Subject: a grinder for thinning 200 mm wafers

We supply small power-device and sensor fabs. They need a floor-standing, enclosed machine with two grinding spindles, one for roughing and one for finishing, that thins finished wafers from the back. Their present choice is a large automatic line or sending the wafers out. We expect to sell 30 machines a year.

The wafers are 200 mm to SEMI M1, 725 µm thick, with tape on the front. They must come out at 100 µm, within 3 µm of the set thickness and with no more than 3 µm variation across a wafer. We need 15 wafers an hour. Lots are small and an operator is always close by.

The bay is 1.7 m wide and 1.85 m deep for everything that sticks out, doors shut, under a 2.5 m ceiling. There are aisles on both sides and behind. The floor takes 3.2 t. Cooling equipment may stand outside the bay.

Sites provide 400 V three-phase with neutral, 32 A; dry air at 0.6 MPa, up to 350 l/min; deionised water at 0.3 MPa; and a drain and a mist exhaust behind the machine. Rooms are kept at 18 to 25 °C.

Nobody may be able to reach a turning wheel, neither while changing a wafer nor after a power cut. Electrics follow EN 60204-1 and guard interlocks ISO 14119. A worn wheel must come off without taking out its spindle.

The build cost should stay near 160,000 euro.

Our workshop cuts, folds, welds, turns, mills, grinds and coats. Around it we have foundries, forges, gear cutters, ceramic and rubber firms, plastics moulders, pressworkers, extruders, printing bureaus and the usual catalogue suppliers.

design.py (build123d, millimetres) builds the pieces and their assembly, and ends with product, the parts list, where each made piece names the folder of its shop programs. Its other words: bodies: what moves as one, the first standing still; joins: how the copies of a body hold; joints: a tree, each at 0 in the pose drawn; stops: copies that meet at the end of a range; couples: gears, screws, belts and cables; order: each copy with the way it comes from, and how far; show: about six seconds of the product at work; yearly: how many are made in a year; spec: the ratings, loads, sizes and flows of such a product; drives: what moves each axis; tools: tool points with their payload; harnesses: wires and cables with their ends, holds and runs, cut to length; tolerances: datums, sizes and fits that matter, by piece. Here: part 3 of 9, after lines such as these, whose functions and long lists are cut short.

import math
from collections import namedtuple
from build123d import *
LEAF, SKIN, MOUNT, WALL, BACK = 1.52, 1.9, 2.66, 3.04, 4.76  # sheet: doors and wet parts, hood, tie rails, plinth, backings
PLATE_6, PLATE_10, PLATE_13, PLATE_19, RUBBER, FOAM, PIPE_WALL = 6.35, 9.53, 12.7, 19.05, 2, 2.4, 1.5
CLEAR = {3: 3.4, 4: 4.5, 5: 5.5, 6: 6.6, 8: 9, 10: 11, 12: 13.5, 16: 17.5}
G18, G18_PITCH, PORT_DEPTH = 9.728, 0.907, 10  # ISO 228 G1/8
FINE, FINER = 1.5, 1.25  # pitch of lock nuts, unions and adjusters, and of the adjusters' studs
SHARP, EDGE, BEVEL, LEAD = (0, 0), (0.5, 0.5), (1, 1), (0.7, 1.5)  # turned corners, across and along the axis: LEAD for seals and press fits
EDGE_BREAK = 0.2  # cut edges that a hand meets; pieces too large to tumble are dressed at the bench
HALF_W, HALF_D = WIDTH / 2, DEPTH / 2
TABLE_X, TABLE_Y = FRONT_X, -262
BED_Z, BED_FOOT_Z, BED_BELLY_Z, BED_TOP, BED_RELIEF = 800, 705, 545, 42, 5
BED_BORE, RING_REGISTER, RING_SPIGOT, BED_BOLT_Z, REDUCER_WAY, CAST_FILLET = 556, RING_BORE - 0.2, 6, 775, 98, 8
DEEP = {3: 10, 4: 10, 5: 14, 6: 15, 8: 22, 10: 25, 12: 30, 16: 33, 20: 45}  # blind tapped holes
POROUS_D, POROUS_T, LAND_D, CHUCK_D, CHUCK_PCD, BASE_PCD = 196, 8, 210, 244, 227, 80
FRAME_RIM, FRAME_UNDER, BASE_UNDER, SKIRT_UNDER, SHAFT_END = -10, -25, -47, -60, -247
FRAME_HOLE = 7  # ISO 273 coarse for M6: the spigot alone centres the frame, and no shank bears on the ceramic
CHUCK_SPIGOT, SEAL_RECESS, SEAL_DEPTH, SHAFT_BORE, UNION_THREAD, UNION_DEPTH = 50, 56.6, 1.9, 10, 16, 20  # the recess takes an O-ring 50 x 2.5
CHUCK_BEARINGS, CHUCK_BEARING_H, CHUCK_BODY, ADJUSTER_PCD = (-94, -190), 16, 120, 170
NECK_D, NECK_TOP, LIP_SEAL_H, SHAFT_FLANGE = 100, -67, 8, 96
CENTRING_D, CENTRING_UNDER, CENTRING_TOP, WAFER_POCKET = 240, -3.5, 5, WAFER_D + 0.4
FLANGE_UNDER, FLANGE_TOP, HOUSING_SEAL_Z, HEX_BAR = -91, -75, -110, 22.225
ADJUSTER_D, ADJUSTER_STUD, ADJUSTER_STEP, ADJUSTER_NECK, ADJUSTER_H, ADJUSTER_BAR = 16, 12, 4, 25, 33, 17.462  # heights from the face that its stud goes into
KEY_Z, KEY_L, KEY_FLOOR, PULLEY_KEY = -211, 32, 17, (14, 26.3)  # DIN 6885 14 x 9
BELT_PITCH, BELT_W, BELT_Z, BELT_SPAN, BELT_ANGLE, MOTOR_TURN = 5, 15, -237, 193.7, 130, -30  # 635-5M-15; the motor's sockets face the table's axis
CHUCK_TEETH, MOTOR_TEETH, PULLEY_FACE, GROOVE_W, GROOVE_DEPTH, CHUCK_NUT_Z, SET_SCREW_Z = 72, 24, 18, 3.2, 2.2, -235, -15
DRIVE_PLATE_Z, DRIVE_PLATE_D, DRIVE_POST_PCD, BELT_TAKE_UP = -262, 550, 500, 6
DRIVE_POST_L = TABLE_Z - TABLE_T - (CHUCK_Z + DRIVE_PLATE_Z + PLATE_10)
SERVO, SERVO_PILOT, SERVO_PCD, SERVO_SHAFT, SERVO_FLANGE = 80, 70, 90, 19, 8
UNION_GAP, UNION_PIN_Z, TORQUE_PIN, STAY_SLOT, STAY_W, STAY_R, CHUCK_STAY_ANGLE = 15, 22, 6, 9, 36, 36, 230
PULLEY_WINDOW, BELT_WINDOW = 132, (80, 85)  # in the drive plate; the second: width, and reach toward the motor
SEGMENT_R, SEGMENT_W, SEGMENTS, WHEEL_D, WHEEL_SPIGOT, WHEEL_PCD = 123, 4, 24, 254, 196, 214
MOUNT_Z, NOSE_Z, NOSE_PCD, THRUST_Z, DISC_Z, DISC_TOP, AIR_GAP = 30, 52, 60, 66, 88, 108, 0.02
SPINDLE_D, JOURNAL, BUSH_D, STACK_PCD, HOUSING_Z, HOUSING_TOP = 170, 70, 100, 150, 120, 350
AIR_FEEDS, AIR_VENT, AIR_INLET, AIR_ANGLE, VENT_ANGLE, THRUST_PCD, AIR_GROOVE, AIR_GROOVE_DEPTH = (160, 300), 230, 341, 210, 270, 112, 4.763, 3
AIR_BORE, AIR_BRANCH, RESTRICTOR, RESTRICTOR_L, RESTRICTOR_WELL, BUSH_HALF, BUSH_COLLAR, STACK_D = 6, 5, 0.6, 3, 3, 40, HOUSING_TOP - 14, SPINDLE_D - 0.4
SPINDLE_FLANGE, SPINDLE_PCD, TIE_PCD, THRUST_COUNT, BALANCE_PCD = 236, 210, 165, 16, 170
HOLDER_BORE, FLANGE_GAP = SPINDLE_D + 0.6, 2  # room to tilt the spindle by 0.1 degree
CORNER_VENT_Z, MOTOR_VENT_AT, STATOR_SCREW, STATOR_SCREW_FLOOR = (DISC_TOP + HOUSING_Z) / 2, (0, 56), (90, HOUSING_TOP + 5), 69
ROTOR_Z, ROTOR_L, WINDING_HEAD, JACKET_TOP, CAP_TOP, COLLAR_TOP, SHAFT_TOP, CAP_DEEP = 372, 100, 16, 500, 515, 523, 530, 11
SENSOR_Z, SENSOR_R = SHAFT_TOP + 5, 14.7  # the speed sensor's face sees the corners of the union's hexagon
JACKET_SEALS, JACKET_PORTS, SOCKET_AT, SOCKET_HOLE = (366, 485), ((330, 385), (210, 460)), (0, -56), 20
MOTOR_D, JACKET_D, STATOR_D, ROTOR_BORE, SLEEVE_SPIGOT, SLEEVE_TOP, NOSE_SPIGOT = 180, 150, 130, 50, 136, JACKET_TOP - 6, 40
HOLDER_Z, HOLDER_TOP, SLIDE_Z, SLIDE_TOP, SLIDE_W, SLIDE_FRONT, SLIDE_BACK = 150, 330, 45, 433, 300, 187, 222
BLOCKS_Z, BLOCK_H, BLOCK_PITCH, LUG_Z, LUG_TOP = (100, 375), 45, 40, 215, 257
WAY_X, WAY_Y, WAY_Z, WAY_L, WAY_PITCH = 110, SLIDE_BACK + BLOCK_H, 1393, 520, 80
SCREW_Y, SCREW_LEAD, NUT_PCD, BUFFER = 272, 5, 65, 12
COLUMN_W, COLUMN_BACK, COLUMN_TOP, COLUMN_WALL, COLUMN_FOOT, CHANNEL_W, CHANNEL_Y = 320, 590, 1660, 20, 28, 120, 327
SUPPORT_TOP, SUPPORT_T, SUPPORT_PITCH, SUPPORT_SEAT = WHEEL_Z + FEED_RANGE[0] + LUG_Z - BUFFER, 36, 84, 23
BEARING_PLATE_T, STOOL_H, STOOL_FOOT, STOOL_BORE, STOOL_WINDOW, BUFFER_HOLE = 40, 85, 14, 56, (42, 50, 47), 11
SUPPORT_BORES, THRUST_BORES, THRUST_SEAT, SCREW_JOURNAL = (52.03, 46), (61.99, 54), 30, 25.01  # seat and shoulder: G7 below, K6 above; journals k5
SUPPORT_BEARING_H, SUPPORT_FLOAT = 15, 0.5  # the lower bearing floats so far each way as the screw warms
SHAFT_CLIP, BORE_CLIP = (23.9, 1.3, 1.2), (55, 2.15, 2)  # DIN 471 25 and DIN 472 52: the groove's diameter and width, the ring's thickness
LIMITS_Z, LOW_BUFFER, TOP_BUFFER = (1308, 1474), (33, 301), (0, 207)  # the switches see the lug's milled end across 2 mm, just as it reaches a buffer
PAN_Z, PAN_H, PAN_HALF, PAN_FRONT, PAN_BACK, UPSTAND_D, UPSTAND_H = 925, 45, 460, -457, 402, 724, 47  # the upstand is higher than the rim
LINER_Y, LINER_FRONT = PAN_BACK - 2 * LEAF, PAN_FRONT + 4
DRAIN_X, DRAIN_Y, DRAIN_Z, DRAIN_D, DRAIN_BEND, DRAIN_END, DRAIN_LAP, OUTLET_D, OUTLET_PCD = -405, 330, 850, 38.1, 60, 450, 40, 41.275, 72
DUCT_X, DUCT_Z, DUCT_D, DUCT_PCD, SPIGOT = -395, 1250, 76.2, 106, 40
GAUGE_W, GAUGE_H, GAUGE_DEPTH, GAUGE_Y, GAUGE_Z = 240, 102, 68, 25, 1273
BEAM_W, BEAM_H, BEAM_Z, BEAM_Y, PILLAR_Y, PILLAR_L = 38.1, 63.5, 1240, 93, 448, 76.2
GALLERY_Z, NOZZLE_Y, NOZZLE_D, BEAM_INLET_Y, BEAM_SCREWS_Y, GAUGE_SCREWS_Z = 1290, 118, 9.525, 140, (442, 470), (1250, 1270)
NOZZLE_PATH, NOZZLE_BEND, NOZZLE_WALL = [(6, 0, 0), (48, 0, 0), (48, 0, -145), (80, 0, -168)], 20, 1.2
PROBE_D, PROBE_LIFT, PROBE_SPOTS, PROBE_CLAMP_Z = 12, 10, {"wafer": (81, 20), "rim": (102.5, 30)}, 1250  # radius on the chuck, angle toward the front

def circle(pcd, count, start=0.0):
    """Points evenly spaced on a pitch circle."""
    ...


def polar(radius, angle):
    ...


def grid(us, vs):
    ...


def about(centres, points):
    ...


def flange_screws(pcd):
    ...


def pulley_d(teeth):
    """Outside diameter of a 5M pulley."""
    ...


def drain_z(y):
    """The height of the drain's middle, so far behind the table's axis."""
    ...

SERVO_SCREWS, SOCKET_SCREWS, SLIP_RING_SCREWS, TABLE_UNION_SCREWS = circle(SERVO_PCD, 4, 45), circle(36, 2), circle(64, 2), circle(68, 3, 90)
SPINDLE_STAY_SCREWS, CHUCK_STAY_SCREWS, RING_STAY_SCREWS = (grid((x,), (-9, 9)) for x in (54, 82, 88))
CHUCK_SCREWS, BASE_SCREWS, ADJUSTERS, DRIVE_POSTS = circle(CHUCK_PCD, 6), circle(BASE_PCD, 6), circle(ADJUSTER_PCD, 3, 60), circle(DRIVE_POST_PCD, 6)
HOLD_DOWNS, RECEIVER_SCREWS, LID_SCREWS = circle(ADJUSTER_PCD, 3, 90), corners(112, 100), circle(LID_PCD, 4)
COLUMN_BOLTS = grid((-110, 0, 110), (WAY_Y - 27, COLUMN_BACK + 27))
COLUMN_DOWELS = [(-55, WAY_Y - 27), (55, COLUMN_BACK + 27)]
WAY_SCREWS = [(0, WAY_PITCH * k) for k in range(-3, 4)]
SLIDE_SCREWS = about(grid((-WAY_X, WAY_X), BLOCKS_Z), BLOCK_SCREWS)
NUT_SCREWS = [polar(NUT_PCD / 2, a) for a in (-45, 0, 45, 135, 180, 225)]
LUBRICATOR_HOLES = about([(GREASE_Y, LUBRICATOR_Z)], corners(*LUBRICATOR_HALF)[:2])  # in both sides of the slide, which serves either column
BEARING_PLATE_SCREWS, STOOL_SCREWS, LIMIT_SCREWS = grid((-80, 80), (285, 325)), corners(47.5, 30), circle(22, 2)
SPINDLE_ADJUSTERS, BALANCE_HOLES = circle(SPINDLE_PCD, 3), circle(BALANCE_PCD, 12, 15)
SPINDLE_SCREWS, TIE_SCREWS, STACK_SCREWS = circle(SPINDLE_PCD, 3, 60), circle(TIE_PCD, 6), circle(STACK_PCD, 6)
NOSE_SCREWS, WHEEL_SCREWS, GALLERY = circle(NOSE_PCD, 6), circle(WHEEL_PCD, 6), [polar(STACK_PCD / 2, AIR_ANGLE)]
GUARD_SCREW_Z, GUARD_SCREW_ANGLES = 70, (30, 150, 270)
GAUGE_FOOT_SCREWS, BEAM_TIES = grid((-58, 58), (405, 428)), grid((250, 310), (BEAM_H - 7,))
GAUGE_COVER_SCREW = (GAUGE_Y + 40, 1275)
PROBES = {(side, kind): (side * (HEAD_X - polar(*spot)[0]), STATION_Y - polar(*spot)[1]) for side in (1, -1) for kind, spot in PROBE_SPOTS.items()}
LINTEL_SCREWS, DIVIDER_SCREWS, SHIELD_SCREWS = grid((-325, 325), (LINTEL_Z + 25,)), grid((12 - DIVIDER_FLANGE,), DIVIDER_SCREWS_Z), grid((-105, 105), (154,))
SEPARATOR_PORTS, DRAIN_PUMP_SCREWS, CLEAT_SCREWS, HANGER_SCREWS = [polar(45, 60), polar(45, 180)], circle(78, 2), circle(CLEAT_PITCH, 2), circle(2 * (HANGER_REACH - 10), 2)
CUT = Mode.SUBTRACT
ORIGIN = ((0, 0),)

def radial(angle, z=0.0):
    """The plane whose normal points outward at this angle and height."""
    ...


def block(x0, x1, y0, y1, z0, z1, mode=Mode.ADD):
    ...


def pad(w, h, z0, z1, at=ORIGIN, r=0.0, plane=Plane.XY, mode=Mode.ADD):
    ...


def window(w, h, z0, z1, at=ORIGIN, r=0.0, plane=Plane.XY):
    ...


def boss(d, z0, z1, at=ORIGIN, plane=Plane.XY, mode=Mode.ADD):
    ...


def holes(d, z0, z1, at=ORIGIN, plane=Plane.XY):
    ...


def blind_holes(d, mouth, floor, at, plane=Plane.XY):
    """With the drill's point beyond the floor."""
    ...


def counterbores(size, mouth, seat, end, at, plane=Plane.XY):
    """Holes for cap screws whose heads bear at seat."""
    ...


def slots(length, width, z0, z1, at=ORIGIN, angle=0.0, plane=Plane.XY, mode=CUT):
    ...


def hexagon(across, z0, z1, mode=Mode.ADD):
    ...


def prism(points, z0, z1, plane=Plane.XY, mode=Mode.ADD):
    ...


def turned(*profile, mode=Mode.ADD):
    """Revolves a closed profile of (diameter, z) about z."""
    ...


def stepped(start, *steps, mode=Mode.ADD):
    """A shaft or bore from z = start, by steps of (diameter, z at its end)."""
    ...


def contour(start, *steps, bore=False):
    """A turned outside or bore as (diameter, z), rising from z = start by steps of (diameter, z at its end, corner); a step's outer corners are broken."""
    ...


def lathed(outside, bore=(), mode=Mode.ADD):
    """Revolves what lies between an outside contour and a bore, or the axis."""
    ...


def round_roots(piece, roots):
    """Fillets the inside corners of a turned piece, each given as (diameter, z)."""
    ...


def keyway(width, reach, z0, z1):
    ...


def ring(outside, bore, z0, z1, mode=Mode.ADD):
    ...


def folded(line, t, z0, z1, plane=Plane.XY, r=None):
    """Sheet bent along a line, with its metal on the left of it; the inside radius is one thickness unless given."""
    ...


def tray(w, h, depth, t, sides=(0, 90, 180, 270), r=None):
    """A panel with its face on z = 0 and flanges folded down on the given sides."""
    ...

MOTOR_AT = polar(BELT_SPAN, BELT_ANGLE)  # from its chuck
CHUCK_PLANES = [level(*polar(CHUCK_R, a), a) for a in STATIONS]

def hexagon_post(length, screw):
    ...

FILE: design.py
def bent_tube(points, radius, d, wall):
    with BuildPart() as tube:
        with BuildLine() as path:
            FilletPolyline(*points, radius=radius)
        with BuildSketch(Plane(points[0], z_dir=Vector(points[1]) - Vector(points[0]))):
            Circle(d / 2)
            Circle(d / 2 - wall, mode=CUT)
        sweep(path=path.wire())
    return tube.part


DRAIN_PATH = [(0, 0, LEAF), (0, 0, DRAIN_Z - PAN_Z), (0, DRAIN_END - DRAIN_Y, drain_z(DRAIN_END) - PAN_Z)]


def make_drain_elbow():
    return bent_tube(DRAIN_PATH, DRAIN_BEND, DRAIN_D, PIPE_WALL)


def outlet_tube(d, start):
    """From start, out through the rear wall; its sawn ends are broken."""
    corner = (EDGE_BREAK, EDGE_BREAK)
    with BuildPart() as tube:
        lathed(contour(start, (d, SPIGOT, corner)), contour(start, (d - 2 * PIPE_WALL, SPIGOT, corner), bore=True))
    return tube.part


def make_drain_pipe():
    return outlet_tube(OUTLET_D, TABLE_Y + DRAIN_END - DRAIN_LAP - HALF_D)


def make_exhaust_duct():
    return outlet_tube(DUCT_D, TABLE_Y + LINER_Y - 8 - HALF_D)


def wall_flange(d, pcd):
    with BuildPart() as flange:
        ring(pcd + 20, d + 0.2, 0, WALL)
        holes(CLEAR[5], 0, WALL, flange_screws(pcd))
    return flange.part


def make_drain_flange():
    return wall_flange(OUTLET_D, OUTLET_PCD)


def make_exhaust_flange():
    return wall_flange(DUCT_D, DUCT_PCD)


# ================================================================ chucks
def make_porous_plate():
    with BuildPart() as plate:  # open-pored alumina, 10 to 25 micron pores, drawn solid
        boss(POROUS_D - 0.1, -POROUS_T, 0)  # the machine grinds plate and land to a cone 0.02 high; drawn flat
    return plate.part


FRAME_SPIGOT = (CHUCK_SPIGOT - 0.04, FRAME_UNDER - 8)  # diameter, end


def chuck_frame_blank(stock=0.0):
    """With so much stock on the faces that are ground after firing."""
    groove, (spigot, end) = -POROUS_T - 3, FRAME_SPIGOT
    with BuildPart() as frame:  # the top land takes a 200 mm wafer to SEMI M1
        lathed(contour(end, (spigot + 2 * stock, FRAME_UNDER - stock, (1 + stock, 1 + stock)), (CHUCK_D, FRAME_RIM, SHARP), (LAND_D, stock, (0.5 + stock, 0.5 + stock))))
        stepped(end, (SHAFT_BORE, stock - POROUS_T), (POROUS_D - 2 * stock, stock), mode=CUT)
        for d in (70, 125, 180):
            ring(d + 5, d - 5, groove, 0, CUT)
        for angle in (0, 90):
            slots(182, 5, groove, 0, angle=angle)
    return frame.part


def make_chuck_frame():
    with BuildPart() as frame:
        add(chuck_frame_blank())
        holes(FRAME_HOLE, FRAME_UNDER, FRAME_RIM, CHUCK_SCREWS)
    return frame.part


CHUCK_BASE_OUTSIDE, BASE_SCREW_Z = contour(SKIRT_UNDER, (CHUCK_D, FRAME_UNDER)), FRAME_UNDER - 7
CHUCK_BASE_RECESSES = (
    contour(SKIRT_UNDER, (CHUCK_D - 10, BASE_UNDER), (SEAL_RECESS, BASE_UNDER + SEAL_DEPTH, SHARP), (CHUCK_SPIGOT, BASE_UNDER + 6.5), (0, 0, SHARP), bore=True)[:-2],
    contour(SKIRT_UNDER, (0, FRAME_SPIGOT[1] - 0.5, SHARP), (CHUCK_SPIGOT, FRAME_UNDER - SEAL_DEPTH), (SEAL_RECESS, FRAME_UNDER, SHARP), bore=True)[2:])


def make_chuck_base():
    with BuildPart() as base:  # its skirt throws water clear of the labyrinth
        lathed(CHUCK_BASE_OUTSIDE)
        for recess in CHUCK_BASE_RECESSES:
            lathed(recess, mode=CUT)
        holes(SHAFT_BORE, BASE_UNDER, FRAME_UNDER)
        counterbores(6, FRAME_UNDER, BASE_SCREW_Z, BASE_UNDER, BASE_SCREWS)
        holes(6, FRAME_UNDER - DEEP[6], FRAME_UNDER, CHUCK_SCREWS)
    return base.part


CHUCK_JOURNAL, CHUCK_SEAT, SEAL_TRACK, PULLEY_BORE = 50.01, 79.99, 58, 45  # bearings 7010: k5 on the shaft, K6 in the housing
CHUCK_SHOULDERS = (CHUCK_BEARINGS[1] + CHUCK_BEARING_H, CHUCK_BEARINGS[0])
CHUCK_SHAFT_OUTSIDE = contour(SHAFT_END, (40, CHUCK_NUT_Z + 3, BEVEL), (PULLEY_BORE - 0.03, CHUCK_BEARINGS[1] + 1), (CHUCK_JOURNAL, CHUCK_BEARINGS[0] + CHUCK_BEARING_H, LEAD),
                              (SEAL_TRACK, SKIRT_UNDER, LEAD), (SHAFT_FLANGE, BASE_UNDER), (CHUCK_SPIGOT - 0.03, BASE_UNDER + 6))
CHUCK_SHAFT_RELIEFS = [(40, 37.8, CHUCK_NUT_Z, CHUCK_NUT_Z + 3), (CHUCK_JOURNAL, 49, CHUCK_SHOULDERS[0] + 6, CHUCK_SHOULDERS[1] - 6)]


def make_chuck_shaft():
    with BuildPart() as shaft:
        lathed(CHUCK_SHAFT_OUTSIDE)
        for relief in CHUCK_SHAFT_RELIEFS:
            ring(*relief, CUT)
        stepped(SHAFT_END, (UNION_THREAD, SHAFT_END + UNION_DEPTH), (SHAFT_BORE, FRAME_UNDER), mode=CUT)
        holes(6, SKIRT_UNDER, BASE_UNDER, BASE_SCREWS)
        slots(KEY_L, PULLEY_KEY[0], KEY_FLOOR, PULLEY_BORE, angle=90, plane=radial(0, KEY_Z))
    return shaft.part


CHUCK_HOUSING_OUTSIDE = contour(CHUCK_BEARINGS[1] - 2, (CHUCK_BODY - 6, -135), (CHUCK_BODY - 0.4, FLANGE_UNDER, LEAD), (202, FLANGE_TOP), (NECK_D, NECK_TOP, (8, 1)))
CHUCK_HOUSING_BORE = contour(CHUCK_BEARINGS[1] - 2, (CHUCK_SEAT, CHUCK_SHOULDERS[0], LEAD), (72, CHUCK_SHOULDERS[1]), (CHUCK_SEAT, NECK_TOP, LEAD), bore=True)
CHUCK_HOUSING_GROOVE = (CHUCK_BODY, 114.6, HOUSING_SEAL_Z - 2.35, HOUSING_SEAL_Z + 2.35)  # O-ring 115 x 3.5


def make_chuck_housing():
    with BuildPart() as housing:  # the lip seal lies flush with its neck, whose top falls outward
        lathed(CHUCK_HOUSING_OUTSIDE, CHUCK_HOUSING_BORE)
        ring(*CHUCK_HOUSING_GROOVE, CUT)
        holes(ADJUSTER_D, FLANGE_UNDER, FLANGE_TOP, ADJUSTERS)
        holes(CLEAR[10], FLANGE_UNDER, FLANGE_TOP, HOLD_DOWNS)
    return housing.part


BEARING_SPACER_OUTSIDE = contour(CHUCK_SHOULDERS[0], (SEAL_TRACK, CHUCK_SHOULDERS[1]))
BEARING_SPACER_BORE = contour(CHUCK_SHOULDERS[0], (CHUCK_JOURNAL + 0.09, CHUCK_SHOULDERS[1]), bore=True)
LABYRINTH_OUTSIDE = contour(FLANGE_TOP + 1.5, (NECK_D + 10, BASE_UNDER))
LABYRINTH_BORE = contour(FLANGE_TOP + 1.5, (NECK_D + 1.5, SKIRT_UNDER), (SHAFT_FLANGE + 0.08, BASE_UNDER), bore=True)
CENTRING_OUTSIDE = contour(CENTRING_UNDER, (CENTRING_D, CENTRING_TOP))
CENTRING_BORE = [(LAND_D + 1.2, CENTRING_UNDER), (LAND_D + 0.2, CENTRING_UNDER + 0.5), (LAND_D + 0.2, 0), (WAFER_POCKET, 0), (WAFER_POCKET, 2), (WAFER_POCKET + 3, CENTRING_TOP)]


def make_bearing_spacer():
    """Matched to its housing's shoulders within 0.002, and of the same steel: the nut clamps the inner rings solid, and the balls keep the preload that is ground into the pair."""
    with BuildPart() as spacer:
        lathed(BEARING_SPACER_OUTSIDE, BEARING_SPACER_BORE)
    return spacer.part


def make_labyrinth_ring():
    with BuildPart() as skirt:  # turns with the shaft, and reaches down over the housing's neck
        lathed(LABYRINTH_OUTSIDE, LABYRINTH_BORE)
    return skirt.part


def make_centring_ring():
    """Laid over the chuck's land, it leads a SEMI M1 wafer to within 0.3 of the middle. If it is left there, it passes under the wipers, and the rim probe finds it before the head feeds."""
    with BuildPart() as jig:
        lathed(CENTRING_OUTSIDE, CENTRING_BORE)
    return jig.part


ADJUSTER_OUTSIDE = contour(-ADJUSTER_STUD, (10, ADJUSTER_STEP, BEVEL), (ADJUSTER_D, ADJUSTER_NECK, BEVEL), (21, ADJUSTER_H, (2, 1.2)))
ADJUSTER_RELIEFS = {FINER: (10, 8.2, ADJUSTER_STEP - 2, ADJUSTER_STEP), FINE: (ADJUSTER_D, 13.8, ADJUSTER_NECK - 3, ADJUSTER_NECK)}

def make_tilt_adjuster():
    """A differential jack, M16 x 1.5 in a flange and M10 x 1.25 under it: 0.25 a turn. Three carry a chuck or a spindle, and three screws draw its flange down on them."""
    with BuildPart() as adjuster:
        lathed(ADJUSTER_OUTSIDE)
        hexagon(ADJUSTER_BAR, -ADJUSTER_STUD, ADJUSTER_H, Mode.INTERSECT)
        for relief in ADJUSTER_RELIEFS.values():
            ring(*relief, CUT)
    return adjuster.part


def belt_grooves(teeth):
    with BuildSketch(Plane.XY.offset(-PULLEY_FACE / 2)) as grooves:  # ISO 13050 H5M
        with PolarLocations(pulley_d(teeth) / 2, teeth):
            SlotOverall(2 * GROOVE_DEPTH, GROOVE_W)
    extrude(grooves.sketch, PULLEY_FACE, dir=(0, 0, 1), mode=CUT)


PULLEY_TOP = CHUCK_BEARINGS[1] - BELT_Z
CHUCK_PULLEY_OUTSIDE = contour(-PULLEY_FACE / 2, (pulley_d(CHUCK_TEETH), PULLEY_FACE / 2, SHARP), (119, PULLEY_FACE / 2 + 4), (70, PULLEY_TOP - 3), (58, PULLEY_TOP))
CHUCK_PULLEY_BORE = contour(-PULLEY_FACE / 2, (90, CHUCK_NUT_Z - BELT_Z), (PULLEY_BORE, PULLEY_TOP), bore=True)
MOTOR_PULLEY_OUTSIDE = contour(-21, (44, -PULLEY_FACE / 2), (pulley_d(MOTOR_TEETH), PULLEY_FACE / 2, SHARP))
MOTOR_PULLEY_BORE = contour(MOTOR_PULLEY_OUTSIDE[0][1], (SERVO_SHAFT, PULLEY_FACE / 2), bore=True)


def make_chuck_pulley():
    with BuildPart() as pulley:  # the lock nut clamps its hub, both inner rings and their spacer against the shaft's shoulder
        lathed(CHUCK_PULLEY_OUTSIDE, CHUCK_PULLEY_BORE)
        belt_grooves(CHUCK_TEETH)
        keyway(*PULLEY_KEY, 0, PULLEY_TOP)
    return pulley.part


def make_motor_pulley():
    with BuildPart() as pulley:
        lathed(MOTOR_PULLEY_OUTSIDE, MOTOR_PULLEY_BORE)
        belt_grooves(MOTOR_TEETH)
        holes(5, 0, 25, plane=radial(0, SET_SCREW_Z))
    return pulley.part


def make_drive_plate():
    pilot, notch = SERVO_PILOT + 0.3, 5 + BELT_TAKE_UP
    with BuildPart() as plate:
        ring(DRIVE_PLATE_D, 70, 0, PLATE_10)
        holes(5, 0, PLATE_10, HANGER_SCREWS)
        holes(CLEAR[10], 0, PLATE_10, DRIVE_POSTS)
        for chuck in CHUCK_PLANES:
            slots(2 * PULLEY_WINDOW, PULLEY_WINDOW, 0, PLATE_10, [(PULLEY_WINDOW / 2, 0)], plane=chuck)  # the belt is felt and changed through these two, from below
            slots(sum(BELT_WINDOW), BELT_WINDOW[0], 0, PLATE_10, [polar(BELT_WINDOW[1] / 2, BELT_ANGLE)], BELT_ANGLE, chuck)
            holes(5, 0, PLATE_10, CHUCK_STAY_SCREWS, chuck.rotated((0, 0, CHUCK_STAY_ANGLE)))
            slots(pilot + BELT_TAKE_UP, pilot, 0, PLATE_10, [MOTOR_AT], BELT_ANGLE, chuck)  # the motor slides in it to tension the belt
            for diagonal in (45, 135):
                slots(SERVO_PCD + notch, notch, 0, PLATE_10, [MOTOR_AT], diagonal + MOTOR_TURN, chuck)
    return plate.part


def make_tension_plate():
    with BuildPart() as plate:  # the motor's screws draw it down on the drive plate
        pad(SERVO, SERVO, 0, PLATE_6, r=8)
        holes(50, 0, PLATE_6)
        holes(5, 0, PLATE_6, SERVO_SCREWS)
    return plate.part


def make_drive_post():
    return hexagon_post(DRIVE_POST_L, 10)


def torque_stay(t, stand_off, pin_z, screws, screw):
    """An angle whose slot takes the pin of a housing that rides on a shaft: it stops the housing turning, and leaves it free in every other way."""
    folded([(stand_off, pin_z + 15), (stand_off, 0), (screws[0][0] + 10, 0)], t, -STAY_W / 2, STAY_W / 2, Plane.XZ)
    slots(STAY_SLOT + 5, STAY_SLOT, stand_off, stand_off + t, [(0, pin_z)], 90, Plane.YZ)
    holes(CLEAR[screw], 0, t, screws)


def make_chuck_stay():
    with BuildPart() as stay:
        torque_stay(WALL, STAY_R, UNION_PIN_Z, CHUCK_STAY_SCREWS, 5)
    return stay.part


# ================================================================ columns and feed
WAY_SHOULDER, COLUMN_MIDDLE = (-WAY_X - 14, WAY_Y - 4), (COLUMN_BACK + WAY_Y) / 2  # the master rail lies against it
RAIL_SCREWS = about(grid((-WAY_X, WAY_X), (WAY_Z,)), WAY_SCREWS)
SUPPORT_SCREWS, SWITCH_SCREWS = about([(0, SUPPORT_TOP - SUPPORT_T / 2)], circle(SUPPORT_PITCH, 2)), about(grid((0,), LIMITS_Z), LIMIT_SCREWS)


def column_casting(stock=0.0):
    """With so much stock on its pads."""
    front, top, floor, channel = WAY_Y + BED_RELIEF, COLUMN_TOP - BED_RELIEF, BED_Z + COLUMN_FOOT + 2, CHANNEL_Y + BED_RELIEF
    depth, middle, cell = COLUMN_BACK - front, (COLUMN_BACK + front) / 2, (top - floor - 8) / 3
    with BuildPart() as column:
        pad(COLUMN_W, depth, BED_Z - stock, top, [(0, middle)], r=CAST_FILLET)
        fillet(column.edges().group_by(Axis.Z)[-1], CAST_FILLET - 3)
        pad(COLUMN_W - 40, COLUMN_BACK - WAY_Y + 100, BED_Z - stock, floor, [(0, COLUMN_MIDDLE)], r=12)
        window(CHANNEL_W, 2 * (channel - front), floor, top, [(0, front)], r=4)
        with BuildPart(mode=CUT) as cells:
            for k in range(3):
                sunk = 0 if k else COLUMN_FOOT - COLUMN_WALL + 2  # the lowest cell's floor is no thicker than the walls
                with BuildSketch(Plane.XY.offset(floor + k * cell - sunk)):
                    with Locations((0, middle + 2)):
                        RectangleRounded(COLUMN_W - 2 * COLUMN_WALL, depth - 2 * COLUMN_WALL - 4, 12)
                    with Locations((0, front)):
                        RectangleRounded(CHANNEL_W + 2 * COLUMN_WALL, 2 * (channel - front + COLUMN_WALL), 15, mode=CUT)
                extrude(amount=cell - COLUMN_WALL + sunk)
            fillet(cells.faces().filter_by(Plane.XY).edges(), CAST_FILLET)
        window(170, 170, -COLUMN_BACK, COLUMN_WALL - COLUMN_BACK, [(0, floor + (k + 0.5) * cell - COLUMN_WALL / 2) for k in range(3)], r=30, plane=Plane.XZ)  # core holes, also for a sling
        for side in (-1, 1):  # machined pads
            block(side * (WAY_X - 20), side * (WAY_X + 20), WAY_Y - stock, front, WAY_Z - WAY_L / 2, top - CAST_FILLET)
            block(side * (CHANNEL_W / 2 + 2), side * 104, front + BED_RELIEF, CHANNEL_Y + 18, top, COLUMN_TOP + stock)
        block(WAY_SHOULDER[0] - 20, WAY_SHOULDER[0], WAY_SHOULDER[1] - stock, front, WAY_Z - WAY_L / 2, top - CAST_FILLET)
        block(-55, 55, CHANNEL_Y - stock, channel, SUPPORT_TOP - SUPPORT_T - 4, LIMITS_Z[1] + 16)
    return column.part


def make_column():
    with BuildPart() as column:
        add(column_casting())
        counterbores(16, BED_Z + COLUMN_FOOT + 2, BED_Z + COLUMN_FOOT, BED_Z, COLUMN_BOLTS)
        holes(10.02, BED_Z, BED_Z + COLUMN_FOOT + 2, COLUMN_DOWELS)
        for size, points, y in ((8, RAIL_SCREWS, WAY_Y), (10, SUPPORT_SCREWS, CHANNEL_Y), (3, SWITCH_SCREWS, CHANNEL_Y)):
            holes(size, -y - DEEP[size], -y, points, Plane.XZ)
        holes(12, -CHANNEL_Y - 30, -CHANNEL_Y, grid((0,), LIMITS_Z), Plane.XZ)  # the limit switches' leads
        holes(10, COLUMN_TOP - DEEP[10], COLUMN_TOP, BEARING_PLATE_SCREWS)
    return column.part


LUG_HALF, LUG_END, LUG_CAST, NUT_SEAT, SLIDE_SCREW_SEAT, VENT_FACE = 44, SCREW_Y + 40, SCREW_Y + 43, 50, 20, 18


def slide_casting(stock=0.0):
    """With so much stock on its faces and in its bore."""
    back, middle = SLIDE_BACK - BED_RELIEF, (SLIDE_TOP + SLIDE_Z) / 2
    with BuildPart() as slide:
        pad(SLIDE_W, SLIDE_TOP - SLIDE_Z, -back, -SLIDE_FRONT, [(0, middle)], r=CAST_FILLET, plane=Plane.XZ)
        fillet(slide.faces().filter_by(Plane.XZ).edges(), 3)
        boss(SPINDLE_FLANGE, HOLDER_Z - stock, HOLDER_TOP + stock)
        block(-SPINDLE_FLANGE / 2, SPINDLE_FLANGE / 2, 0, SLIDE_FRONT, HOLDER_Z - stock, HOLDER_TOP + stock)
        window(SPINDLE_FLANGE - 44, HOLDER_TOP - HOLDER_Z - 44, -back, -110, [(0, (HOLDER_TOP + HOLDER_Z) / 2)], r=15, plane=Plane.XZ)  # the neck is cored from behind
        block(-LUG_HALF, LUG_HALF, SLIDE_FRONT, back, HOLDER_Z, HOLDER_TOP)
        pad(2 * LUG_HALF, LUG_CAST - SLIDE_FRONT, LUG_Z - stock, LUG_TOP + stock, [(0, (LUG_CAST + SLIDE_FRONT) / 2)], r=CAST_FILLET - 2)
        pad(66, 80, -SLIDE_BACK - stock, -back, grid((-WAY_X, WAY_X), BLOCKS_Z), r=4, plane=Plane.XZ)
        holes(HOLDER_BORE - 2 * stock, SLIDE_Z, SLIDE_TOP)
    return slide.part


def make_slide():
    vent = radial(VENT_ANGLE, AIR_VENT)
    with BuildPart() as slide:
        add(slide_casting())
        holes(10, HOLDER_TOP - DEEP[10], HOLDER_TOP, SPINDLE_SCREWS + SPINDLE_ADJUSTERS)
        holes(5, HOLDER_TOP - DEEP[5], HOLDER_TOP, SHIELD_SCREWS)
        holes(5, HOLDER_Z, HOLDER_Z + DEEP[5], SHIELD_SCREWS)
        holes(G18, 0, SPINDLE_FLANGE / 2, plane=vent)
        holes(VENT_FACE, SPINDLE_FLANGE / 2 - 1, SPINDLE_FLANGE / 2, plane=vent)
        counterbores(8, -SLIDE_FRONT, SLIDE_SCREW_SEAT - SLIDE_BACK, -SLIDE_BACK, SLIDE_SCREWS, Plane.XZ)
        holes(NUT_SEAT, LUG_Z, LUG_TOP, [(0, SCREW_Y)])
        block(-LUG_HALF, LUG_HALF, LUG_END, LUG_CAST, LUG_Z, LUG_TOP, CUT)
        holes(8, LUG_TOP - DEEP[8], LUG_TOP, about([(0, SCREW_Y)], NUT_SCREWS))
        for side in (-1, 1):
            holes(5, side * (SLIDE_W / 2 - DEEP[5]), side * SLIDE_W / 2, LUBRICATOR_HOLES, Plane.YZ)
    return slide.part


SUPPORT_FRONT, SUPPORT_SCREW_SEAT, BORE_CLIP_Z = SCREW_Y - 38, 82, SUPPORT_BEARING_H + 2 * SUPPORT_FLOAT - SUPPORT_SEAT


def make_screw_support():
    with BuildPart() as support:
        block(-55, 55, SUPPORT_FRONT, CHANNEL_Y, -SUPPORT_T, 0)
        holes(SUPPORT_BORES[0], -SUPPORT_SEAT, 0, [(0, SCREW_Y)])
        holes(SUPPORT_BORES[1], -SUPPORT_T, 0, [(0, SCREW_Y)])
        holes(BORE_CLIP[0], BORE_CLIP_Z, BORE_CLIP_Z + BORE_CLIP[1], [(0, SCREW_Y)])
        counterbores(10, -SUPPORT_FRONT, SUPPORT_SCREW_SEAT - CHANNEL_Y, -CHANNEL_Y, about([(0, -SUPPORT_TOP)], SUPPORT_SCREWS), Plane.XZ)
        holes(6, -BUFFER_HOLE, 0, [LOW_BUFFER])
    return support.part


PLATE_SCREW_SEAT = 24


def make_bearing_plate():
    with BuildPart() as plate:
        pad(200, 144, 0, BEARING_PLATE_T, [(0, SCREW_Y - 3)], r=10)
        holes(THRUST_BORES[0], BEARING_PLATE_T - THRUST_SEAT, BEARING_PLATE_T, [(0, SCREW_Y)])
        holes(THRUST_BORES[1], 0, BEARING_PLATE_T, [(0, SCREW_Y)])
        counterbores(10, BEARING_PLATE_T, PLATE_SCREW_SEAT, 0, BEARING_PLATE_SCREWS)
        holes(6, BEARING_PLATE_T - DEEP[6], BEARING_PLATE_T, about([(0, SCREW_Y)], STOOL_SCREWS))
        holes(6, 0, BUFFER_HOLE, [TOP_BUFFER])
    return plate.part


def make_motor_stool():
    with BuildPart() as stool:  # its foot also clamps the thrust bearings
        pad(110, SERVO, 0, STOOL_FOOT, r=5)
        pad(SERVO, SERVO, STOOL_FOOT, STOOL_H, r=5)
        stepped(0, (STOOL_BORE, STOOL_H - 4), (SERVO_PILOT, STOOL_H), mode=CUT)
        window(*STOOL_WINDOW[:2], -SERVO, SERVO, [(0, STOOL_WINDOW[2])], r=10, plane=Plane.XZ)
        holes(CLEAR[6], 0, STOOL_FOOT, STOOL_SCREWS)
        holes(5, STOOL_H - DEEP[5], STOOL_H, SERVO_SCREWS)
    return stool.part


# ================================================================ wheel spindles
ROTOR_SEAT, ROTOR_END, NOSE_END, NOSE_DEEP = ROTOR_BORE + 0.04, ROTOR_Z + ROTOR_L - 1, NOSE_Z - 8, 18  # the rotor is shrunk on
SPINDLE_SHAFT_OUTSIDE = contour(NOSE_END, (NOSE_SPIGOT - 0.02, NOSE_Z, BEVEL), (80, DISC_Z + AIR_GAP), (130, DISC_TOP - AIR_GAP), (JOURNAL - 2 * AIR_GAP, HOUSING_TOP + 2, LEAD),
                                (60, ROTOR_Z), (ROTOR_SEAT, ROTOR_END, LEAD), (45, ROTOR_END + 15, BEVEL), (30, SHAFT_TOP))
SPINDLE_SHAFT_RELIEFS = [(NOSE_SPIGOT, 37.8, NOSE_Z - 2.5, NOSE_Z), (80, 78, DISC_Z - 3, DISC_Z + AIR_GAP), (JOURNAL, 66, DISC_TOP - AIR_GAP, HOUSING_Z),  # the third gathers spent air
                         (ROTOR_SEAT, 48, ROTOR_Z, ROTOR_Z + 3), (45, 42.8, ROTOR_END, ROTOR_END + 3)]
SPINDLE_SHAFT_STEPS = [(60, HOUSING_TOP + 2), (30, ROTOR_END + 15)]


def make_spindle_shaft():
    with BuildPart() as shaft:
        lathed(SPINDLE_SHAFT_OUTSIDE)
        for relief in SPINDLE_SHAFT_RELIEFS:
            ring(*relief, CUT)
        round_roots(shaft, SPINDLE_SHAFT_STEPS + [(root, z) for _, root, *ends in SPINDLE_SHAFT_RELIEFS for z in ends])
        holes(SHAFT_BORE, NOSE_END, SHAFT_TOP)  # grinding water
        blind_holes(UNION_THREAD, SHAFT_TOP, SHAFT_TOP - UNION_DEPTH, ORIGIN)
        blind_holes(8, NOSE_Z, NOSE_Z + NOSE_DEEP, NOSE_SCREWS)
    return shaft.part


SPINDLE_HOUSING_OUTSIDE = contour(HOUSING_Z, (SPINDLE_D - 0.05, HOLDER_TOP + FLANGE_GAP, LEAD), (SPINDLE_FLANGE, HOUSING_TOP, BEVEL))
SPINDLE_HOUSING_BORE = contour(HOUSING_Z, (BUSH_D, AIR_FEEDS[0] + BUSH_HALF + 2, LEAD), (BUSH_D - 6, AIR_FEEDS[1] - BUSH_HALF - 2), (BUSH_D, BUSH_COLLAR, LEAD),
                               (121, HOUSING_TOP - 3), (SLEEVE_SPIGOT, HOUSING_TOP), bore=True)
HOUSING_DEEP, AIR_PLUG_DEPTH = 17, 12.5


def thrust_groove(z0, z1):
    """Leads air from the gallery to a ring of restrictors."""
    ring(THRUST_PCD + AIR_GROOVE, THRUST_PCD - AIR_GROOVE, z0, z1, CUT)
    slots((STACK_PCD - THRUST_PCD) / 2 + AIR_GROOVE, AIR_GROOVE, z0, z1, [polar((STACK_PCD + THRUST_PCD) / 4 + 0.5, AIR_ANGLE)], AIR_ANGLE)


def make_spindle_housing():
    inlet = radial(AIR_ANGLE, AIR_INLET)
    with BuildPart() as housing:
        lathed(SPINDLE_HOUSING_OUTSIDE, SPINDLE_HOUSING_BORE)
        holes(CLEAR[10], HOLDER_TOP, HOUSING_TOP, SPINDLE_SCREWS)
        holes(ADJUSTER_D, HOLDER_TOP, HOUSING_TOP, SPINDLE_ADJUSTERS)
        holes(8, HOUSING_TOP - HOUSING_DEEP, HOUSING_TOP, TIE_SCREWS)
        holes(8, HOUSING_Z, HOUSING_Z + HOUSING_DEEP, STACK_SCREWS)
        holes(AIR_BORE, HOUSING_Z, AIR_INLET + 4, GALLERY)  # bearing air
        holes(AIR_BRANCH, STACK_PCD / 2, SPINDLE_FLANGE / 2, plane=inlet)
        holes(G18, SPINDLE_FLANGE / 2 - PORT_DEPTH, SPINDLE_FLANGE, plane=inlet)
        for z in AIR_FEEDS:
            holes(AIR_BRANCH, 0, SPINDLE_D, plane=radial(AIR_ANGLE, z))
            holes(6, SPINDLE_D / 2 - AIR_PLUG_DEPTH, SPINDLE_D, plane=radial(AIR_ANGLE, z))
        holes(AIR_BORE, 0, SPINDLE_D, plane=radial(VENT_ANGLE, AIR_VENT))
        thrust_groove(HOUSING_Z, HOUSING_Z + AIR_GROOVE_DEPTH)
    return housing.part


# The finished bushes are bonded into the housing while a lapped mandrel holds their bores in line, so that nothing closes the air film
BUSH_FIT, JOURNAL_ROWS, THRUST_FEEDS = BUSH_D - 0.04, circle(40, 2, 90), circle(THRUST_PCD, THRUST_COUNT, VENT_ANGLE + 180 / THRUST_COUNT)
LOWER_BUSH_OUTSIDE = contour(DISC_TOP, (STACK_D, HOUSING_Z), (BUSH_FIT, AIR_FEEDS[0] + BUSH_HALF, LEAD))
UPPER_BUSH_OUTSIDE = contour(AIR_FEEDS[1] - BUSH_HALF, (BUSH_FIT, BUSH_COLLAR, LEAD), (120, HOUSING_TOP - 4))


def plain_bore(d, outside):
    """From end to end of a contour."""
    return contour(outside[0][1], (d, outside[-1][1]), bore=True)


def journal_groove(z):
    return BUSH_FIT, BUSH_D - 6, z - 25, z + 25


def journal_planes(z):
    return [radial(AIR_ANGLE + 30 + 60 * k, z) for k in range(6)]


def journal_feed(z):
    """A supply groove with two rows of restrictors; jewelled orifices are finer than a drill"""
    ring(*journal_groove(z), CUT)
    for plane in journal_planes(z):
        blind_holes(RESTRICTOR_WELL, BUSH_D / 2, JOURNAL / 2 + RESTRICTOR_L, JOURNAL_ROWS, plane)
        holes(RESTRICTOR, JOURNAL / 2 - 1, BUSH_D / 2, JOURNAL_ROWS, plane)


def thrust_feed(face, back):
    blind_holes(RESTRICTOR_WELL, back, face + math.copysign(RESTRICTOR_L, back - face), THRUST_FEEDS)
    holes(RESTRICTOR, back, face, THRUST_FEEDS)
    stack_holes(face, back)


def stack_holes(z0, z1):
    holes(CLEAR[8], z0, z1, STACK_SCREWS)
    holes(AIR_BORE, z0, z1, GALLERY)


def make_lower_air_bush():
    with BuildPart() as bush:
        lathed(LOWER_BUSH_OUTSIDE, plain_bore(JOURNAL, LOWER_BUSH_OUTSIDE))
        journal_feed(AIR_FEEDS[0])
        thrust_feed(DISC_TOP, HOUSING_Z)
        holes(AIR_BRANCH, 0, SPINDLE_D, plane=radial(VENT_ANGLE, CORNER_VENT_Z))  # vents the corner in which the journal's and the thrust's films meet
    return bush.part


def make_upper_air_bush():
    with BuildPart() as bush:
        lathed(UPPER_BUSH_OUTSIDE, plain_bore(JOURNAL, UPPER_BUSH_OUTSIDE))
        journal_feed(AIR_FEEDS[1])
    return bush.part


SPACER_OUTSIDE, THRUST_PLATE_OUTSIDE, NOSE_CAP_OUTSIDE = (contour(z0, (STACK_D, z1)) for z0, z1 in ((DISC_Z, DISC_TOP), (THRUST_Z, DISC_Z), (NOSE_Z + 2, THRUST_Z)))
SPACER_BORE, THRUST_PLATE_BORE, NOSE_CAP_BORE = plain_bore(133, SPACER_OUTSIDE), plain_bore(84, THRUST_PLATE_OUTSIDE), plain_bore(81.2, NOSE_CAP_OUTSIDE)
SPACER_VENT, STACK_SEAT, NOSE_GROOVES = radial(VENT_ANGLE, (DISC_Z + DISC_TOP) / 2), THRUST_Z - 3.5, [(81, 86, z, z + 2) for z in (NOSE_Z + 4.5, NOSE_Z + 9.5)]


def make_thrust_spacer():
    with BuildPart() as spacer:  # thicker than the shaft's disc by two air films
        lathed(SPACER_OUTSIDE, SPACER_BORE)
        stack_holes(DISC_Z, DISC_TOP)
        holes(AIR_BRANCH, 0, SPINDLE_D, plane=SPACER_VENT)
    return spacer.part


def make_thrust_plate():
    with BuildPart() as plate:
        lathed(THRUST_PLATE_OUTSIDE, THRUST_PLATE_BORE)
        thrust_feed(DISC_Z, THRUST_Z)
    return plate.part


def make_nose_cap():
    with BuildPart() as cap:  # spent air leaves through its grooved bore and keeps slurry out
        lathed(NOSE_CAP_OUTSIDE, NOSE_CAP_BORE)
        for groove in NOSE_GROOVES:
            ring(*groove, CUT)
        counterbores(8, NOSE_Z, STACK_SEAT, THRUST_Z, STACK_SCREWS)
        thrust_groove(THRUST_Z - AIR_GROOVE_DEPTH, THRUST_Z)
    return cap.part


SLEEVE_D, SLEEVE_Z = JACKET_D - 0.1, HOUSING_TOP - 2.5
SLEEVE_OUTSIDE = contour(SLEEVE_Z, (SLEEVE_SPIGOT - 0.15, HOUSING_TOP), (SLEEVE_D, SLEEVE_TOP))
SLEEVE_BORE = contour(SLEEVE_Z, (126, ROTOR_Z), (STATOR_D - 0.08, SLEEVE_TOP, LEAD), bore=True)  # shrunk on the stator
WATER_JACKET, SLEEVE_GROOVES = (SLEEVE_D, 140, ROTOR_Z + 3, ROTOR_Z + ROTOR_L - 2), [(SLEEVE_D, 145.2, z - 2, z + 2) for z in JACKET_SEALS]  # O-rings 145 x 3
STATOR_KEY, STATOR_KEY_L, STATOR_KEY_FLOOR = (4, STATOR_D / 2 + 1.8), 32, STATOR_D / 2 - 2.5  # DIN 6885 4 x 4


def make_cooling_sleeve():
    with BuildPart() as sleeve:
        lathed(SLEEVE_OUTSIDE, SLEEVE_BORE)
        for groove in (WATER_JACKET, *SLEEVE_GROOVES):
            ring(*groove, CUT)
        keyway(*STATOR_KEY, SLEEVE_Z, SLEEVE_TOP)  # holds the stator when heat has eased the shrink fit
        blind_holes(CLEAR[5], JACKET_D / 2, STATOR_SCREW_FLOOR, ORIGIN, radial(*STATOR_SCREW))  # a screw's end in it takes the stator's torque
    return sleeve.part


JACKET_BORE, JACKET_RAMP = 8, (1, 3)
UNDERCUT_D, SCREW_UNDERCUT, PORT_UNDERCUT = JACKET_D + 2 * JACKET_RAMP[0], 8, 10  # the O-rings pass the cross holes untouched
MOTOR_HOUSING_OUTSIDE = contour(HOUSING_TOP, (MOTOR_D, JACKET_TOP))
MOTOR_HOUSING_BORE = contour(HOUSING_TOP, (UNDERCUT_D, HOUSING_TOP + SCREW_UNDERCUT), (JACKET_D, JACKET_TOP, JACKET_RAMP), bore=True)
UNDERCUT_FLANK = [(UNDERCUT_D, PORT_UNDERCUT / 2), (JACKET_D, PORT_UNDERCUT / 2 + JACKET_RAMP[1])]
PORT_UNDERCUTS = [[(d, z + way * along) for way in (-1, 1) for d, along in UNDERCUT_FLANK[::way]] for _, z in JACKET_PORTS]


def make_motor_housing():
    with BuildPart() as housing:
        lathed(MOTOR_HOUSING_OUTSIDE, MOTOR_HOUSING_BORE)
        for undercut in PORT_UNDERCUTS:
            turned(*undercut, mode=CUT)
        holes(CLEAR[8], HOUSING_TOP, JACKET_TOP, TIE_SCREWS)
        holes(5, 0, MOTOR_D, plane=radial(*STATOR_SCREW))
        for port in JACKET_PORTS:
            holes(JACKET_BORE, 0, MOTOR_D, plane=radial(*port))
            holes(G18, MOTOR_D / 2 - PORT_DEPTH, MOTOR_D, plane=radial(*port))
    return housing.part


UNION_Z = SHAFT_TOP + UNION_GAP
MOTOR_CAP_OUTSIDE = contour(SLEEVE_TOP, (JACKET_D - 0.06, JACKET_TOP), (MOTOR_D, CAP_TOP), (50, COLLAR_TOP))
MOTOR_CAP_BORE = contour(SLEEVE_TOP, (138, JACKET_TOP), (31, COLLAR_TOP), bore=True)


def make_motor_cap():
    with BuildPart() as cap:  # the slinger's lip runs on its collar: what weeps from the union is thrown off outside the motor
        lathed(MOTOR_CAP_OUTSIDE, MOTOR_CAP_BORE)
        holes(CLEAR[8], JACKET_TOP, CAP_TOP, TIE_SCREWS)
        holes(SOCKET_HOLE, JACKET_TOP, CAP_TOP, [SOCKET_AT])
        holes(G18, JACKET_TOP, CAP_TOP, [MOTOR_VENT_AT])  # the upper journal's spent air cools the rotor and leaves here
        holes(4, CAP_TOP - CAP_DEEP, CAP_TOP, about([SOCKET_AT], SOCKET_SCREWS))
        holes(5, CAP_TOP - CAP_DEEP, CAP_TOP, SPINDLE_STAY_SCREWS)
    return cap.part


SENSOR_HOLE = radial(0, SENSOR_Z - CAP_TOP)


def make_spindle_stay():
    with BuildPart() as stay:
        torque_stay(WALL, STAY_R, UNION_Z + UNION_PIN_Z - CAP_TOP, SPINDLE_STAY_SCREWS, 5)
        holes(8, STAY_R, STAY_R + WALL, plane=SENSOR_HOLE)
    return stay.part


MOUNT_END, MOUNT_HUB, MOUNT_FACE, MOUNT_SEAT, MOUNT_SPIGOT, SPRAY_Z, SPRAY_D = 11, 100, MOUNT_Z - 6, NOSE_Z - 13, WHEEL_SPIGOT - 0.05, 17, 5
MOUNT_OUTSIDE = contour(MOUNT_END, (MOUNT_HUB, MOUNT_FACE), (MOUNT_SPIGOT, MOUNT_Z, BEVEL), (WHEEL_D, NOSE_Z))
MOUNT_RECESS = contour(0, (0, NOSE_END - 0.5, SHARP), (NOSE_SPIGOT, NOSE_Z), bore=True)[2:]
WHEEL_SCREW_SEAT, KEY_HOLE = NOSE_Z - 7, 12  # the wheel's screws go in from above, through the guard
SPRAYS = [radial(60 * k + 30, SPRAY_Z) for k in range(6)]  # water is flung at the wheel's inner wall


def make_wheel_mount():
    with BuildPart() as mount:
        lathed(MOUNT_OUTSIDE)
        lathed(MOUNT_RECESS, mode=CUT)
        holes(SHAFT_BORE, SPRAY_Z - 3, NOSE_Z)
        for spray in SPRAYS:
            holes(SPRAY_D, 0, MOUNT_HUB, plane=spray)
        counterbores(8, MOUNT_END, MOUNT_SEAT, NOSE_Z, NOSE_SCREWS)
        counterbores(6, NOSE_Z, WHEEL_SCREW_SEAT, MOUNT_Z, WHEEL_SCREWS)
        holes(6, MOUNT_FACE, MOUNT_FACE + DEEP[6], BALANCE_HOLES)  # two set screws of 130 g mm are moved round these to balance each new wheel
    return mount.part


WHEEL_RIM, WHEEL_WEB = 5, MOUNT_Z - 10
WHEEL_OUTSIDE = contour(WHEEL_RIM, (WHEEL_D, MOUNT_Z))
WHEEL_BORE = [(238, WHEEL_RIM), (230, WHEEL_WEB), *contour(WHEEL_WEB, (WHEEL_SPIGOT, MOUNT_Z), bore=True)]
SEGMENT_GROOVE = (2 * SEGMENT_R + SEGMENT_W + 0.15, 2 * SEGMENT_R - SEGMENT_W - 0.15, WHEEL_RIM, WHEEL_RIM + 2)


def make_wheel_ring():
    with BuildPart() as wheel:
        lathed(WHEEL_OUTSIDE, WHEEL_BORE)
        ring(*SEGMENT_GROOVE, CUT)
        holes(6, WHEEL_WEB, MOUNT_Z, WHEEL_SCREWS)
    return wheel.part


GUARD_COLLAR, GUARD_ROOF = 192, (56, 62)
GUARD_OUTSIDE, GUARD_BORE = contour(14, (272, GUARD_ROOF[1], (2, 2)), (GUARD_COLLAR, 78)), contour(14, (262, GUARD_ROOF[0]), (SPINDLE_D, 78), bore=True)


def make_wheel_guard():
    with BuildPart() as guard:
        lathed(GUARD_OUTSIDE, GUARD_BORE)
        holes(KEY_HOLE, *GUARD_ROOF, WHEEL_SCREWS)
        for angle in GUARD_SCREW_ANGLES:
            holes(6, 0, GUARD_COLLAR, plane=radial(angle, GUARD_SCREW_Z))
    return guard.part


# ================================================================ gauge bridge
def make_gauge_foot():
    with BuildPart() as foot:
        prism([(-72, 393), (72, 393), (72, 440), (36, 440), (36, 492), (-36, 492), (-36, 440), (-72, 440)], 0, PLATE_19)
        holes(CLEAR[10], 0, PLATE_19, GAUGE_FOOT_SCREWS)
    return foot.part


def make_gauge_pillar():
    with BuildPart() as pillar:
        pad(BEAM_W, PILLAR_L, BED_Z + PLATE_19 - BEAM_Z, 0)
        holes(10, -DEEP[10], 0, [(0, y - PILLAR_Y) for y in BEAM_SCREWS_Y])
    return pillar.part


BEAM_GALLERY, BEAM_PLUG, NOZZLE_SEAT, GAUGE_SCREW_SEAT = 8.5, 14, 9.6, 35


def make_gauge_beam():
    water = GALLERY_Z - BEAM_Z
    with BuildPart() as beam:  # drilled to feed both nozzles
        block(-BEAM_W / 2, BEAM_W / 2, BEAM_Y, PILLAR_Y + PILLAR_L / 2, 0, BEAM_H)
        holes(CLEAR[10], 0, BEAM_H, grid((0,), BEAM_SCREWS_Y))
        blind_holes(BEAM_GALLERY, -BEAM_Y, -BEAM_INLET_Y - BEAM_GALLERY, [(0, water)], Plane.XZ)
        holes(10, -BEAM_Y - BEAM_PLUG, -BEAM_Y, [(0, water)], Plane.XZ)
        holes(G18, water, BEAM_H, [(0, BEAM_INLET_Y)])
        holes(NOZZLE_SEAT, -BEAM_W, BEAM_W, [(NOZZLE_Y, water)], Plane.YZ)
        holes(8, -BEAM_Y - DEEP[8], -BEAM_Y, [(0, z - BEAM_Z) for z in GAUGE_SCREWS_Z], Plane.XZ)
        holes(6, -BEAM_W, BEAM_W, BEAM_TIES, Plane.YZ)
    return beam.part


LEAD_SLOT, LEAD_WAYS = 6.35, {"wafer": 1, "rim": -1}  # a probe's lead passes along a slot to the nearer face, as its stem slides into the bore

def make_gauge_block():
    half, front = GAUGE_W / 2 - LEAF, GAUGE_Y + 14
    with BuildPart() as holder:
        block(-half, half, front, BEAM_Y, PROBE_CLAMP_Z - 16, PROBE_CLAMP_Z + 34)
        holes(PROBE_D, PROBE_CLAMP_Z - 16, PROBE_CLAMP_Z + 34, list(PROBES.values()))
        counterbores(8, -front, GAUGE_SCREW_SEAT - BEAM_Y, -BEAM_Y, grid((0,), GAUGE_SCREWS_Z), Plane.XZ)
        for (side, kind), (x, y) in PROBES.items():
            block(x - LEAD_SLOT / 2, x + LEAD_SLOT / 2, y, BEAM_Y if LEAD_WAYS[kind] > 0 else front, PROBE_CLAMP_Z - 16, PROBE_CLAMP_Z + 34, CUT)
            holes(5, x, side * half, [(y, PROBE_CLAMP_Z)], Plane.YZ)
        for side in (-1, 1):
            holes(4, side * (half - DEEP[4]), side * half, [GAUGE_COVER_SCREW], Plane.YZ)
    return holder.part


def make_gauge_cover():
    with BuildPart() as cover:
        tray(GAUGE_W, GAUGE_H, GAUGE_DEPTH, LEAF, (0, 90, 180))
        holes(CLEAR[4], -GAUGE_W, GAUGE_W, [(GAUGE_COVER_SCREW[1] - GAUGE_Z, GAUGE_Y - GAUGE_COVER_SCREW[0])], Plane.YZ)
    return cover.part


def make_nozzle():
    return bent_tube(NOZZLE_PATH, NOZZLE_BEND, NOZZLE_D, NOZZLE_WALL)
